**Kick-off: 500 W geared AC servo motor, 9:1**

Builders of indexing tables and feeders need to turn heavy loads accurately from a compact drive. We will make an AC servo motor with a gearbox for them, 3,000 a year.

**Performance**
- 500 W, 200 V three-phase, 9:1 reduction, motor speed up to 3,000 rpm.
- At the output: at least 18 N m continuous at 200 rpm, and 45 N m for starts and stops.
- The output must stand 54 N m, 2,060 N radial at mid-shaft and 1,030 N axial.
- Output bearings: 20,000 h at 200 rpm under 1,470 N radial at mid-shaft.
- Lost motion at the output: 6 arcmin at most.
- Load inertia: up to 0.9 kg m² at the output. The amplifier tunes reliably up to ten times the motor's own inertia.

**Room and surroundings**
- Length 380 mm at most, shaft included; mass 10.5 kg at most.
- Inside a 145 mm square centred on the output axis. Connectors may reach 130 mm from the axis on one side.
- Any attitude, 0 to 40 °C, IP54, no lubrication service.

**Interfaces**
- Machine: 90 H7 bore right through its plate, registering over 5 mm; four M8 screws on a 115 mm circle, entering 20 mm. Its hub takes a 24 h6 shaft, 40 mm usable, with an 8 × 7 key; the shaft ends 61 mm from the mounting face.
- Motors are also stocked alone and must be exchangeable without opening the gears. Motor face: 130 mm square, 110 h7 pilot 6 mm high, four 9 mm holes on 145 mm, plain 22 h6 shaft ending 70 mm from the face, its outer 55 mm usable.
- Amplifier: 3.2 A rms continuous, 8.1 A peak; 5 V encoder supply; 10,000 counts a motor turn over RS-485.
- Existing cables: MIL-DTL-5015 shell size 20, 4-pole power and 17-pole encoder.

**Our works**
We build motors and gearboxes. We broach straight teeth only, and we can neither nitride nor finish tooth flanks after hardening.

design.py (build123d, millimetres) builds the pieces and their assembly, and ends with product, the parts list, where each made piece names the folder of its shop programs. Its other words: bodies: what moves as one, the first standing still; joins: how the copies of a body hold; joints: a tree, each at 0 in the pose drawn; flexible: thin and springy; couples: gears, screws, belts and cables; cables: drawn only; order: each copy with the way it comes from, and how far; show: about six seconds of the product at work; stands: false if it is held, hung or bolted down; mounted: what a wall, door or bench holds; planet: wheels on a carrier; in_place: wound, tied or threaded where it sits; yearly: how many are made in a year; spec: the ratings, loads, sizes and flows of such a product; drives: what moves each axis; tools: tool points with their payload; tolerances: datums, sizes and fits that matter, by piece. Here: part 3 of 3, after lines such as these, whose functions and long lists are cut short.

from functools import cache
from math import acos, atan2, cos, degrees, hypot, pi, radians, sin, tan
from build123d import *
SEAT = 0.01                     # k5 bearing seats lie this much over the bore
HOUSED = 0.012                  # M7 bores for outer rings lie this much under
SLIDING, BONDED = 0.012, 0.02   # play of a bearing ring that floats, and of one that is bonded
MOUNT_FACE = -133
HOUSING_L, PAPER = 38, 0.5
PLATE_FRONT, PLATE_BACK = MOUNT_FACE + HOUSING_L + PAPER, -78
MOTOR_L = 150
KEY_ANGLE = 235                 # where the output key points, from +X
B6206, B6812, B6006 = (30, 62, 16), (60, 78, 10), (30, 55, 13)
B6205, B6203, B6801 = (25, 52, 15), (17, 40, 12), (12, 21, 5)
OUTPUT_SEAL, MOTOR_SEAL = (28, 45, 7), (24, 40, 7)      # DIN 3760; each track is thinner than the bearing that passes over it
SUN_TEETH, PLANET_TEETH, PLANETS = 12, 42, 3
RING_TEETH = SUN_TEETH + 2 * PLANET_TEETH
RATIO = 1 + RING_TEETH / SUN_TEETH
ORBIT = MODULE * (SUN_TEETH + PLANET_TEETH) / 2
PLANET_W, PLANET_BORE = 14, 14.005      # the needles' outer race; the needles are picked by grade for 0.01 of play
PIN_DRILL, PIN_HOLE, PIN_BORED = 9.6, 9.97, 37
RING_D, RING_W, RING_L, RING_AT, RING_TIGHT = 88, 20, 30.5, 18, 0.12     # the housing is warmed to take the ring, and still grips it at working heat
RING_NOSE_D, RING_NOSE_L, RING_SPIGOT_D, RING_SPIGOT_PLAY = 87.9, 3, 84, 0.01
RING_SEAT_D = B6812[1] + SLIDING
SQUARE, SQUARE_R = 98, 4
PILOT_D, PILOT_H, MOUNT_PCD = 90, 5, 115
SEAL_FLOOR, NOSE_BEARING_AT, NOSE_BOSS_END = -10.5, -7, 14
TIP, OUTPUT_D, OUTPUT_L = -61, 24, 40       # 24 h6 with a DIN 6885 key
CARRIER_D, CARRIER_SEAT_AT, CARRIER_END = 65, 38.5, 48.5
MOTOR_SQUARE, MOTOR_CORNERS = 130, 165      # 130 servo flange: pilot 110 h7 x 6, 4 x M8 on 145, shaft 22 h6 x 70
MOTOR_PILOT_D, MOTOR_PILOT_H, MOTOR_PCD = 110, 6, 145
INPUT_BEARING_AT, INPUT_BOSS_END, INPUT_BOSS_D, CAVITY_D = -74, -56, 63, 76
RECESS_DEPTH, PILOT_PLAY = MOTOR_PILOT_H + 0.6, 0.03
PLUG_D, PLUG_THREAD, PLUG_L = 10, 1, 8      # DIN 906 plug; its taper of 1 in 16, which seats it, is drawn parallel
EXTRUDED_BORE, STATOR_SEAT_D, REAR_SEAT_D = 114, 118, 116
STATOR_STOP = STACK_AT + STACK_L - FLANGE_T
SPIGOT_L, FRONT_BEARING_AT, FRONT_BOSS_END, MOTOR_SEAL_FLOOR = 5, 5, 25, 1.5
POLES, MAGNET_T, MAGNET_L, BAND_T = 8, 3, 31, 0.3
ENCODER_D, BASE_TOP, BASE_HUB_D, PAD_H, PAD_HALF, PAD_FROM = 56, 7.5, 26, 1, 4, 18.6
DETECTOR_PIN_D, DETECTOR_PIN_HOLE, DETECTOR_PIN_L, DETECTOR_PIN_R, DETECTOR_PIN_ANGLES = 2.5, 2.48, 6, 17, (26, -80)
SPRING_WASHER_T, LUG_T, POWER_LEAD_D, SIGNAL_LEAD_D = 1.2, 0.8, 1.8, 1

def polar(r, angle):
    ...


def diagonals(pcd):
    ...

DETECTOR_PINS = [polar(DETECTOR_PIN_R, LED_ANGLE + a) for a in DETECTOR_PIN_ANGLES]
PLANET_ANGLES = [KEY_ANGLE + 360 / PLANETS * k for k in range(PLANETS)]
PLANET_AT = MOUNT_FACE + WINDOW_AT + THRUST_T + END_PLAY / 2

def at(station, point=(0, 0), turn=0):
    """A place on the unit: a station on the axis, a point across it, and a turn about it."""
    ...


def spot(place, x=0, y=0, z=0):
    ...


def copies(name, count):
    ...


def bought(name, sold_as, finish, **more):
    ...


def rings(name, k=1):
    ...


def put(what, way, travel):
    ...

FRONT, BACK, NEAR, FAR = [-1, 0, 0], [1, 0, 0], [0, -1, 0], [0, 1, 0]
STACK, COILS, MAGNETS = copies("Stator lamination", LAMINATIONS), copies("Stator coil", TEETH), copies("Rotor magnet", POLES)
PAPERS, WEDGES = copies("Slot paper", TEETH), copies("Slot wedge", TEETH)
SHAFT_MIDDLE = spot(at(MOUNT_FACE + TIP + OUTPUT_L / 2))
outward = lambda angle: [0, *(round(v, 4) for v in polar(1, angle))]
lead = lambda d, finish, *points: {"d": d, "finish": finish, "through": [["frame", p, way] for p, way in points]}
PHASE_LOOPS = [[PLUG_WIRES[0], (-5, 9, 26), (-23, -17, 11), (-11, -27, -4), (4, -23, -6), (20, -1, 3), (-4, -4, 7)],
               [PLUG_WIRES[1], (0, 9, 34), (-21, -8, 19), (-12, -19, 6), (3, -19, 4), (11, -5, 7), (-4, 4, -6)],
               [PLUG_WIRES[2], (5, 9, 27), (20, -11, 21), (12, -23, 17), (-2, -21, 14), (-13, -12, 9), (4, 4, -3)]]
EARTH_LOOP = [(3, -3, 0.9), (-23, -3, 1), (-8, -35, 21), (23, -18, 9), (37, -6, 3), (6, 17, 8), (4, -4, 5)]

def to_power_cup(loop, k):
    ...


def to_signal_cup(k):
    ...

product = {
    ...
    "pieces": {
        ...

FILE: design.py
        **bought("Ring pin", "ISO2338 4x8", "steel"),
        **bought("Stator pin", "ISO2338 4x8", "steel"),
        **bought("Detector pin", "ISO2338 2.5x6", "steel"),
        **bought("Output key", "parallel key DIN 6885 B 8x7x30", "steel", grams=13),
        **bought("Output seal", "radial shaft lip seal DIN 3760 AS 28x45x7", "black rubber", material="rubber NBR", grams=10),
        **bought("Motor seal", "radial shaft lip seal DIN 3760 AS 24x40x7", "black rubber", material="rubber NBR", grams=9),
        **bought("Pilot O-ring", "ORING 95x2.5", "black rubber", material="rubber NBR"),
        **bought("Socket O-ring", "ORING 29x2", "black rubber", material="rubber NBR"),
        **bought("Front O-ring", "ORING 115x1.5", "black rubber", material="rubber NBR"),       # this and the next are drawn as stretched on their spigots
        **bought("Rear O-ring", "ORING 113x1.5", "black rubber", material="rubber NBR"),
        **bought("Shaft circlip", "circlip DIN 471 30x1.5", "blackened steel", material="spring steel", flexible=True),
        **bought("Motor shaft circlip", "circlip DIN 471 25x1.2", "blackened steel", material="spring steel", flexible=True),
        **bought("Housing circlip", "circlip DIN 472 62x2", "blackened steel", material="spring steel", flexible=True),
        **bought("Adapter circlip", "circlip DIN 472 55x2", "blackened steel", material="spring steel", flexible=True),
        **bought("Flange circlip", "circlip DIN 472 52x2", "blackened steel", material="spring steel", flexible=True),
        **bought("Wave washer", "bearing preload wave washer 33x39x0.4, free height 3", "steel", material="spring steel", flexible=True),
        **bought("Encoder wave washer", "bearing preload wave washer 17.5x20.5x0.2, free height 2", "steel", material="spring steel", flexible=True),
        **bought("Serrated washer", "serrated lock washer DIN 6798 A M3", "zinc steel", material="spring steel"),       # drawn flat
        **bought("Spring washer", "spring lock washer DIN 7980 M4", "blackened steel", material="spring steel"),      # drawn flat and closed
        # the M8 screws take 20 N m, the clamp bolt 12 and the plug 4
        **bought("Housing screw", "ISO4762 M8x30", "zinc steel"),
        **bought("Motor screw", "ISO4762 M8x25", "zinc steel"),
        **bought("Clamp bolt", "ISO4762 M6x20", "blackened steel"),
        **bought("Access plug", "hexagon socket taper pipe plug DIN 906 M10x1", "zinc steel", material="mild steel S235", grams=4,
                 threads=[{"male": True, "d": PLUG_D, "pitch": PLUG_THREAD, "from": [0, 0, 0], "to": [0, 0, -PLUG_L]}]),
        **bought("Flange screw, thread lock", "ISO4762 M5x16", "blackened steel"),
        **bought("Shield screw", "ISO4762 M4x16", "blackened steel"),
        **bought("Cover screw, thread lock", "ISO4762 M4x10", "blackened steel"),
        **bought("Earth screw", "ISO4762 M4x8", "zinc steel"),
        **bought("Socket screw, thread lock", "ISO4762 M3x8", "zinc steel"),
        **bought("Spring screw, thread lock", "ISO4762 M3x6", "zinc steel"),

        **bought("Encoder shaft screw, thread lock", "ISO4762 M3x12", "zinc steel"),
        **bought("Board screw, thread lock", "ISO4762 M3x20", "zinc steel"),
        **bought("Stator coil", "enamelled copper winding wire 0.8 class F, 48 turns", "copper", material="copper", grams=24),      # bought as wire and wound in place; drawn as one solid
        **bought("Slot paper", "aramid slot liner, 0.18 thick, 30 long, creased, class H", "#efe8d0 plastic", grams=0.2),
        **bought("Slot wedge", "glass polyester T slot wedge and phase separator 5.2x9x38, class F", "#d9cf9a plastic", grams=0.4),
        **bought("Phase header", "keyed board header MC 1,5/3-G-5,08, 3 pins 320 V 8 A", "green plastic", material="PA6", grams=1.5),
        **bought("Phase plug", "keyed plug MC 1,5/3-ST-5,08, 3 pins 320 V 8 A", "green plastic", material="PA6", grams=3),
        **bought("Rotor magnet", "NdFeB N38SH crowned arc magnet 22x31x3, R36 inside, R26 outside", "nickel", grams=14),
        **bought("Magnet band", "glass yarn banding tape with epoxy, class F", "#d9cf9a plastic", grams=4),
        **bought("Code disc", "chrome on glass encoder code disc 40x12x1, 2500 lines with index and three commutation tracks", "clear", material="glass", grams=3),
        **bought("Encoder LED", "collimated infrared encoder LED iC-TL85, 850 nm, TO-46 with lens, 50 mA", "nickel", grams=0.3),
        **bought("Detector header", "surface-mount board stacker, 9 pins at 2 mm, 14 mm high", "brass", material="brass C260", grams=0.5),      # its plastic strip is drawn with the pins
        # shell, insulating insert and pins are drawn as one, and the coupling thread plain
        **bought("Power socket", "box receptacle MS3102A20-4P, 4 pins 500 V 23 A, conductive nickel-plated shell", "nickel", material="aluminium A380", grams=45),
        **bought("Encoder socket", "box receptacle MS3102A20-29P, 17 pins 13 A", "#5d5f4a paint", material="aluminium A380", grams=50),
        **bought("Socket gasket", "receptacle flange gasket, shell 20, 1 mm", "black rubber", material="rubber NBR"),
        **bought("Earth lug", "crimp ring terminal M4 for 0.5 to 1.5 mm2", "tin", material="copper", grams=1),
    },
    "bodies": {
        "frame": ["Gear housing-1"],
        # the needle cages roll round their pins, and the thrust washers may creep round; both are listed with the carrier
        "carrier": ["Output shaft-1", "Output key-1", "Nose bearing inner-1", "Shaft circlip-1", "Carrier bearing inner-1",
                    *copies("Planet pin", PLANETS), *copies("Thrust washer", 2 * PLANETS), *copies("Needle cage", PLANETS)],
        "rotor": ["Motor shaft-1", "Rotor core-1", *MAGNETS, "Magnet band-1", "Front bearing inner-1", "Rear bearing inner-1", "Motor shaft circlip-1",
                  "Input shaft-1", "Clamp bolt-1", "Input bearing inner-1", "Shaft circlip-2", "Sun pinion-1",
                  "Encoder shaft-1", "Encoder shaft screw, thread lock-1", "Code disc-1", *copies("Encoder bearing inner", 2)],
        **{f"planet {k + 1}": [f"Planet-{k + 1}"] for k in range(PLANETS)},
    },
    "joins": [
        ["Ring gear-1", "Gear housing-1", "press"], ["Output seal-1", "Gear housing-1", "press"], ["Nose bearing outer-1", "Gear housing-1", "press"],
        ["Nose bearing inner-1", "Output shaft-1", "press"], ["Carrier bearing inner-1", "Output shaft-1", "press"],
        ["Output key-1", "Output shaft-1", "press"], *[[p, "Output shaft-1", "press"] for p in copies("Planet pin", PLANETS)],
        ["Input bearing outer-1", "Adapter-1", "press"], ["Input bearing inner-1", "Input shaft-1", "press"],
        ["Sun pinion-1", "Input shaft-1", "press"], ["Input shaft-1", "Motor shaft-1", "clamp"],
        ["Motor seal-1", "Front flange-1", "press"], ["Front bearing outer-1", "Front flange-1", "press"],
        ["Front bearing inner-1", "Motor shaft-1", "press"], ["Rear bearing inner-1", "Motor shaft-1", "press"], ["Rotor core-1", "Motor shaft-1", "press"],
        *[[m, "Rotor core-1", "glue"] for m in MAGNETS], *[["Magnet band-1", m, "glue"] for m in MAGNETS],
        *[[a, b, "glue"] for a, b in zip(STACK, STACK[1:])],        # bonding varnish
        *[[sheet, "Motor frame-1", "press"] for sheet in STACK[:-4]],       # the frame is shrunk on; the last four lie over its relief
        ["Stator pin-1", "Motor frame-1", "press"],
        *[[c, i, "glue"] for c in COILS for i in copies("Stator insulator", 2)], ["Connection board-1", "Stator insulator-2", "glue"],       # impregnating varnish
        *[[p, "Stator lamination-30", "glue"] for p in PAPERS], *[[w, p, "glue"] for w, p in zip(WEDGES, PAPERS)],        # the same varnish
        *[[c, "Connection board-1", "solder"] for c in COILS], ["Phase header-1", "Connection board-1", "solder"], ["Phase plug-1", "Phase header-1", "snap"],
        *[[p, "Encoder base-1", "press"] for p in copies("Detector pin", 2)],
        *[[f"Encoder bearing outer-{k}", "Encoder base-1", "glue"] for k in (1, 2)], *[[f"Encoder bearing inner-{k}", "Encoder shaft-1", "glue"] for k in (1, 2)],
        ["Code disc-1", "Encoder shaft-1", "glue"], ["Detector board-1", "Encoder base-1", "glue"], ["Encoder LED-1", "Encoder board-1", "solder"],
        ["Detector header-1", "Detector board-1", "solder"], ["Detector header-1", "Encoder board-1", "solder"],
    ],
    "joints": [
        {"name": "output", "type": "hinge", "on": "frame", "moves": "carrier", "at": spot(at(MOUNT_FACE)), "axis": BACK},
        {"name": "rotor", "type": "hinge", "on": "frame", "moves": "rotor", "at": spot(at(FRONT_BEARING_AT + B6205[2] / 2)), "axis": BACK},
        *[{"name": f"planet {k + 1}", "type": "hinge", "on": "carrier", "moves": f"planet {k + 1}", "at": spot(at(PLANET_AT + PLANET_W / 2, polar(ORBIT, a))), "axis": BACK}
          for k, a in enumerate(PLANET_ANGLES)],
    ],
    "couples": [
        {"follows": "rotor", "drive": "output", "ratio": RATIO, "between": ["Sun pinion-1", "Planet-1"], "planet": True},
        *[{"follows": f"planet {k + 1}", "drive": "output", "ratio": -RING_TEETH / PLANET_TEETH, "between": [f"Planet-{k + 1}", "Ring gear-1"], "planet": True}
          for k in range(PLANETS)],
    ],
    # 2.38 N m rated and 6 N m peak at the motor, 3,000 rpm at most; the gears pass 97%
    "drives": [{"joint": "output", "by": ["Stator lamination-30", "Rotor core-1"], "rated": 20.8, "peak": 52, "speed": 2000, "brake": False}],
    "tools": [{"on": "Output shaft-1", "at": SHAFT_MIDDLE, "payload_kg": 150}],
    # The drive stands in a cabinet of its own, with the stop circuit and the dynamic brake; the cables end at the two sockets.
    # 200 V three-phase PWM from the drive's bridge, 3.2 A rated and 8.1 A peak: power socket A, B, C - 0.75 mm2 leads - keyed plug - header - connection board - coils.
    # Protective earth: power socket D - 0.75 mm2 lead - lug on the frame's own screw. The box stands on the frame's bare seat, and the socket's shell on the box's bare top.
    # 5 V, 0.2 A from the drive: encoder socket - five leads (5 V, 0 V, an RS-485 pair at 2.5 Mbit/s, screen) - keyed plug - encoder board - header - detector,
    # which feeds and regulates the LED. Both sockets' leads are made up on the bench, with their plugs, and the solder cups are sleeved.
    # Fuses and the overload trip lie in the drive. There is no holding brake and no fan.
    # The encoder plug's housing, the sleeves and the lacing of the loops are not drawn, and the earth lead is plain green
    "cables": [
        *[lead(POWER_LEAD_D, f"{colour} plastic", *to_power_cup(loop, cup)) for colour, loop, cup in zip(("red", "white", "black"), PHASE_LOOPS, (2, 3, 0))],
        lead(POWER_LEAD_D, "green plastic", *to_power_cup(EARTH_LOOP, 1)),
        *[lead(SIGNAL_LEAD_D, f"{colour} plastic", *to_signal_cup(k)) for k, colour in enumerate(("white", "black", "blue", "purple", "green"))],
    ],
    "order": [
        {"group": "carrier", "steps": [
            {"put": ["Output shaft-1"]},
            *[step for k, a in enumerate(PLANET_ANGLES) for step in (
                {"group": f"planet set {k + 1}", "steps": [{"put": [f"Thrust washer-{2 * k + 1}"]}, put(f"Planet-{k + 1}", BACK, 20), put(f"Needle cage-{k + 1}", BACK, 20),
                                                           put(f"Thrust washer-{2 * k + 2}", BACK, 10)]},
                put(f"@planet set {k + 1}", outward(a), 40), put(f"Planet pin-{k + 1}", BACK, 45))]]},
        {"group": "ring", "steps": [{"put": ["Ring gear-1"]}, put(copies("Ring pin", 2), FRONT, 12)]},
        {"group": "input", "steps": [{"put": ["Input shaft-1"]}, put("Sun pinion-1", FRONT, 20), put("Clamp bolt-1", NEAR, 35)]},
        {"group": "adapter", "steps": [
            {"put": ["Adapter-1"]}, put(rings("Input bearing"), BACK, 80), put("Adapter circlip-1", BACK, 70), put("@input", BACK, 130), put("Shaft circlip-2", FRONT, 55)]},
        {"group": "connection", "steps": [{"put": ["Connection board-1"]}, put("Phase header-1", BACK, 10)]},
        {"group": "stator", "steps": [
            {"put": STACK[:1]}, *[put(sheet, BACK, 5) for sheet in STACK[1:]], put(PAPERS, BACK, 35), put("Stator insulator-1", FRONT, 20), put("Stator insulator-2", BACK, 20),
            *[{"put": [c], "in_place": "wound"} for c in COILS], put(WEDGES, BACK, 50), put("@connection", BACK, 10)]},
        # a comb spaces the magnets while they are bonded; the banded rotor is balanced to G2.5 with putty in the core's two recesses, which is not drawn
        {"group": "rotor", "steps": [
            {"put": ["Motor shaft-1"]}, put("Rotor core-1", BACK, 90), *[put(m, outward(360 / POLES * k), 10) for k, m in enumerate(MAGNETS)],
            {"put": ["Magnet band-1"], "in_place": "wound"}, put(rings("Rear bearing"), BACK, 30)]},
        {"group": "front end", "steps": [
            {"put": ["Front flange-1"]}, put(rings("Front bearing"), BACK, 25), put("Flange circlip-1", BACK, 10), put("@rotor", BACK, 100),
            put("Motor shaft circlip-1", FRONT, 80), put("Motor seal-1", FRONT, 75), put("Front O-ring-1", BACK, 100)]},
        {"group": "rear end", "steps": [{"put": ["Rear shield-1"]}, put("Rear O-ring-1", FRONT, 20), put("Wave washer-1", FRONT, 20)]},
        {"group": "detector", "steps": [{"put": ["Detector board-1"]}, put("Detector header-1", BACK, 10)]},
        # the bearings are bonded under the wave washer's load; the disc is centred on its track under a microscope, within its bore's play, and then bonded
        {"group": "encoder", "steps": [
            {"put": ["Encoder base-1"]}, put(rings("Encoder bearing", 1), BACK, 15), put("Encoder wave washer-1", BACK, 10), put(rings("Encoder bearing", 2), BACK, 10),
            put(copies("Detector pin", 2), BACK, 10), put("@detector", BACK, 10),
            put("Encoder shaft-1", BACK, 30), put("Code disc-1", BACK, 25), put("Dust ring-1", BACK, 30), put("Encoder LED-1", BACK, 15), put("Encoder board-1", BACK, 15),
            put(copies("Board screw, thread lock", 3), BACK, 25), put("Encoder spring-1", FRONT, 10), put(copies("Spring screw, thread lock", 2), FRONT, 10)]},
        {"group": "cover", "steps": [
            {"put": ["Encoder cover-1"]}, put("Socket gasket-1", FAR, 10), put("Encoder socket-1", FAR, 20), put(copies("Socket screw, thread lock", 8)[4:], FAR, 25), put("Cover gasket-1", FRONT, 10)]},
        {"group": "power box", "steps": [
            {"put": ["Connector box-1"]}, put("Socket O-ring-1", FAR, 10), put("Power socket-1", FAR, 20), put(copies("Serrated washer", 4), FAR, 25),
            put(copies("Socket screw, thread lock", 4), FAR, 25), put("Box gasket-1", NEAR, 10)]},
        {"group": "motor", "steps": [
            {"put": ["Motor frame-1"]}, put("Stator pin-1", FAR, 12), put("@stator", FRONT, 75),
            put("@front end", FRONT, 105), put(copies("Flange screw, thread lock", 4), FRONT, 30),
            put("@rear end", BACK, 35), put(copies("Spring washer", 4), BACK, 10), put(copies("Shield screw", 4), BACK, 20),
            # Phasing: a direct current from U to V and W locks the rotor. The hub is turned by its flats to the rise of track U, and held there while its screw is tightened;
            # what error is left is trimmed out in the spring's slots.
            put("@encoder", BACK, 15), put("Encoder shaft screw, thread lock-1", BACK, 35), put(copies("Spring screw, thread lock", 4)[2:], BACK, 30),
            put("@cover", BACK, 40), put(copies("Cover screw, thread lock", 4), BACK, 50),
            put("Phase plug-1", FAR, 25), put("Earth lug-1", FAR, 10), put("Spring washer-5", FAR, 10), put("Earth screw-1", FAR, 15),
            put("@power box", FAR, 15), put(copies("Cover screw, thread lock", 8)[4:], FAR, 60)]},
        {"put": ["Gear housing-1"]}, put(rings("Nose bearing"), BACK, 50), put("Housing circlip-1", BACK, 35), put("@ring", BACK, 25),
        # the carrier slides in on its land until the planets are 3 mm into the ring, and only then is it pressed; the shaft's tip is propped for the rear bearing
        put("@carrier", BACK, 115), put("Shaft circlip-1", FRONT, 60), put(rings("Carrier bearing"), BACK, 15), put("Output seal-1", FRONT, 55), put("Output key-1", outward(KEY_ANGLE), 10),
        # the sun is turned into mesh as the adapter slips on; the gears are packed with grease before that, which is not drawn
        put("Housing gasket-1", BACK, 15), put("@adapter", BACK, 45),
        # these screws are laid in from the side, and driven through the holes in the adapter's flange
        *[{"put": [screw], "path": [[32, 0, 0], [0, *p]]} for screw, p in zip(copies("Housing screw", 4), diagonals(MOUNT_PCD))],
        # the clamp bolt is still slack here, and is tightened through the plug's hole before the plug goes in
        put("Pilot O-ring-1", BACK, 15), put("@motor", BACK, 75), put(copies("Motor screw", 4), BACK, 30), put("Access plug-1", NEAR, 15),
    ],
    "show": [{"move": {"output": 360}, "seconds": 2.5}, {"move": {"output": 270}, "seconds": 1}, {"move": {"output": 180}, "seconds": 1}, {"move": {"output": 0}, "seconds": 1.5}],
    "tolerances": {
        "Gear housing": {"general": "ISO 2768-mK", "datums": [[SQUARE / 2 - 2, 0, HOUSING_L], [0, RING_D / 2, HOUSING_L - 2]], "features": [
            {"at": [0, RING_D / 2, RING_AT + RING_W / 2], "size": "H7", "ra": 1.6}, {"at": [0, (B6206[1] - HOUSED) / 2, 0], "size": "JS7", "position": 0.02, "ra": 0.8},
            {"at": [0, PILOT_D / 2, -PILOT_H / 2], "size": "h7", "position": 0.05}]},
        "Ring gear": {"general": "ISO 2768-fH", "datums": [[0, RING_D / 2 - 2, 0], [0, (RING_D + RING_TIGHT) / 2, RING_W / 2]], "features": [
            {"at": [0, (RING_D + RING_TIGHT) / 2, RING_W / 2], "size": "h5", "ra": 0.8}, {"at": [0, RING_SEAT_D / 2, RING_L - 5], "size": "H5", "position": 0.01, "ra": 0.4},
            {"at": [0, RING_SPIGOT_D / 2, RING_L - 5], "size": "h6", "position": 0.01, "ra": 0.8}]},
        "Output shaft": {"general": "ISO 2768-fH", "datums": [[17, 0, NOSE_BEARING_AT + B6206[2]], [0, (B6206[0] + SEAT) / 2, 0]], "features": [
            {"at": [0, (B6206[0] + SEAT) / 2, 0], "size": "js5", "ra": 0.4}, {"at": [0, (B6812[0] + SEAT) / 2, CARRIER_END - 4], "size": "js5", "position": 0.01, "ra": 0.4},
            {"at": [0, OUTPUT_SEAL[0] / 2, SEAL_FLOOR - 3], "size": "h8", "ra": 0.4}, {"at": [0, OUTPUT_D / 2, TIP + OUTPUT_L / 2], "size": "h6", "position": 0.02},
            *[{"at": [*polar(ORBIT, 360 / PLANETS * k), CARRIER_SEAT_AT], "d": PIN_HOLE, "size": "H6", "position": 0.02} for k in range(PLANETS)]]},
        "Adapter": {"general": "ISO 2768-mK", "datums": [[SQUARE / 2 - 2, 0, PLATE_FRONT], [0, (RING_SPIGOT_D + RING_SPIGOT_PLAY) / 2, PLATE_FRONT + 5]], "features": [
            {"at": [0, (RING_SPIGOT_D + RING_SPIGOT_PLAY) / 2, PLATE_FRONT + 5], "size": "H7"},
            {"at": [0, (B6006[1] - HOUSED) / 2, INPUT_BEARING_AT + 5], "size": "JS7", "position": 0.04, "ra": 0.8},
            {"at": [0, (MOTOR_PILOT_D + PILOT_PLAY) / 2, -4], "size": "H7", "position": 0.04}]},
        "Motor frame": {"general": "ISO 2768-mK", "datums": [[MOTOR_SQUARE / 2 - 3, 0, 0], [0, STATOR_SEAT_D / 2, STATOR_STOP - 15]], "features": [
            {"at": [0, STATOR_SEAT_D / 2, STATOR_STOP - 15], "size": "H7", "ra": 1.6}]},
        "Encoder base": {"general": "ISO 2768-fH", "datums": [[0, PAD_FROM, BASE_TOP], [0, (B6801[1] + BONDED) / 2, 0]], "features": [
            {"at": [*p, BASE_TOP - 2], "d": DETECTOR_PIN_HOLE, "position": 0.05} for p in DETECTOR_PINS]},
    },
    "stands": False,
    "mounted": ["Gear housing-1"],
    "spec": {"grams": 9200, "size": [MOTOR_L - MOUNT_FACE - TIP, None, MOTOR_SQUARE], "volts": 200, "watts": 500, "ip": 54, "rpm": 3000, "celsius": [0, 40], "ambient": 40,
             "mates": [["Gear housing-1", f"PCD {MOUNT_PCD}"], ["Gear housing-1", "M8"]],
             "loads": [{"on": "Output shaft-1", "newtons": 2060, "way": [0, 0, -1], "at": SHAFT_MIDDLE}, {"on": "Output shaft-1", "newtons": 1030, "way": BACK, "at": SHAFT_MIDDLE},
                       {"joint": "output", "newton_metres": 54}]},
}
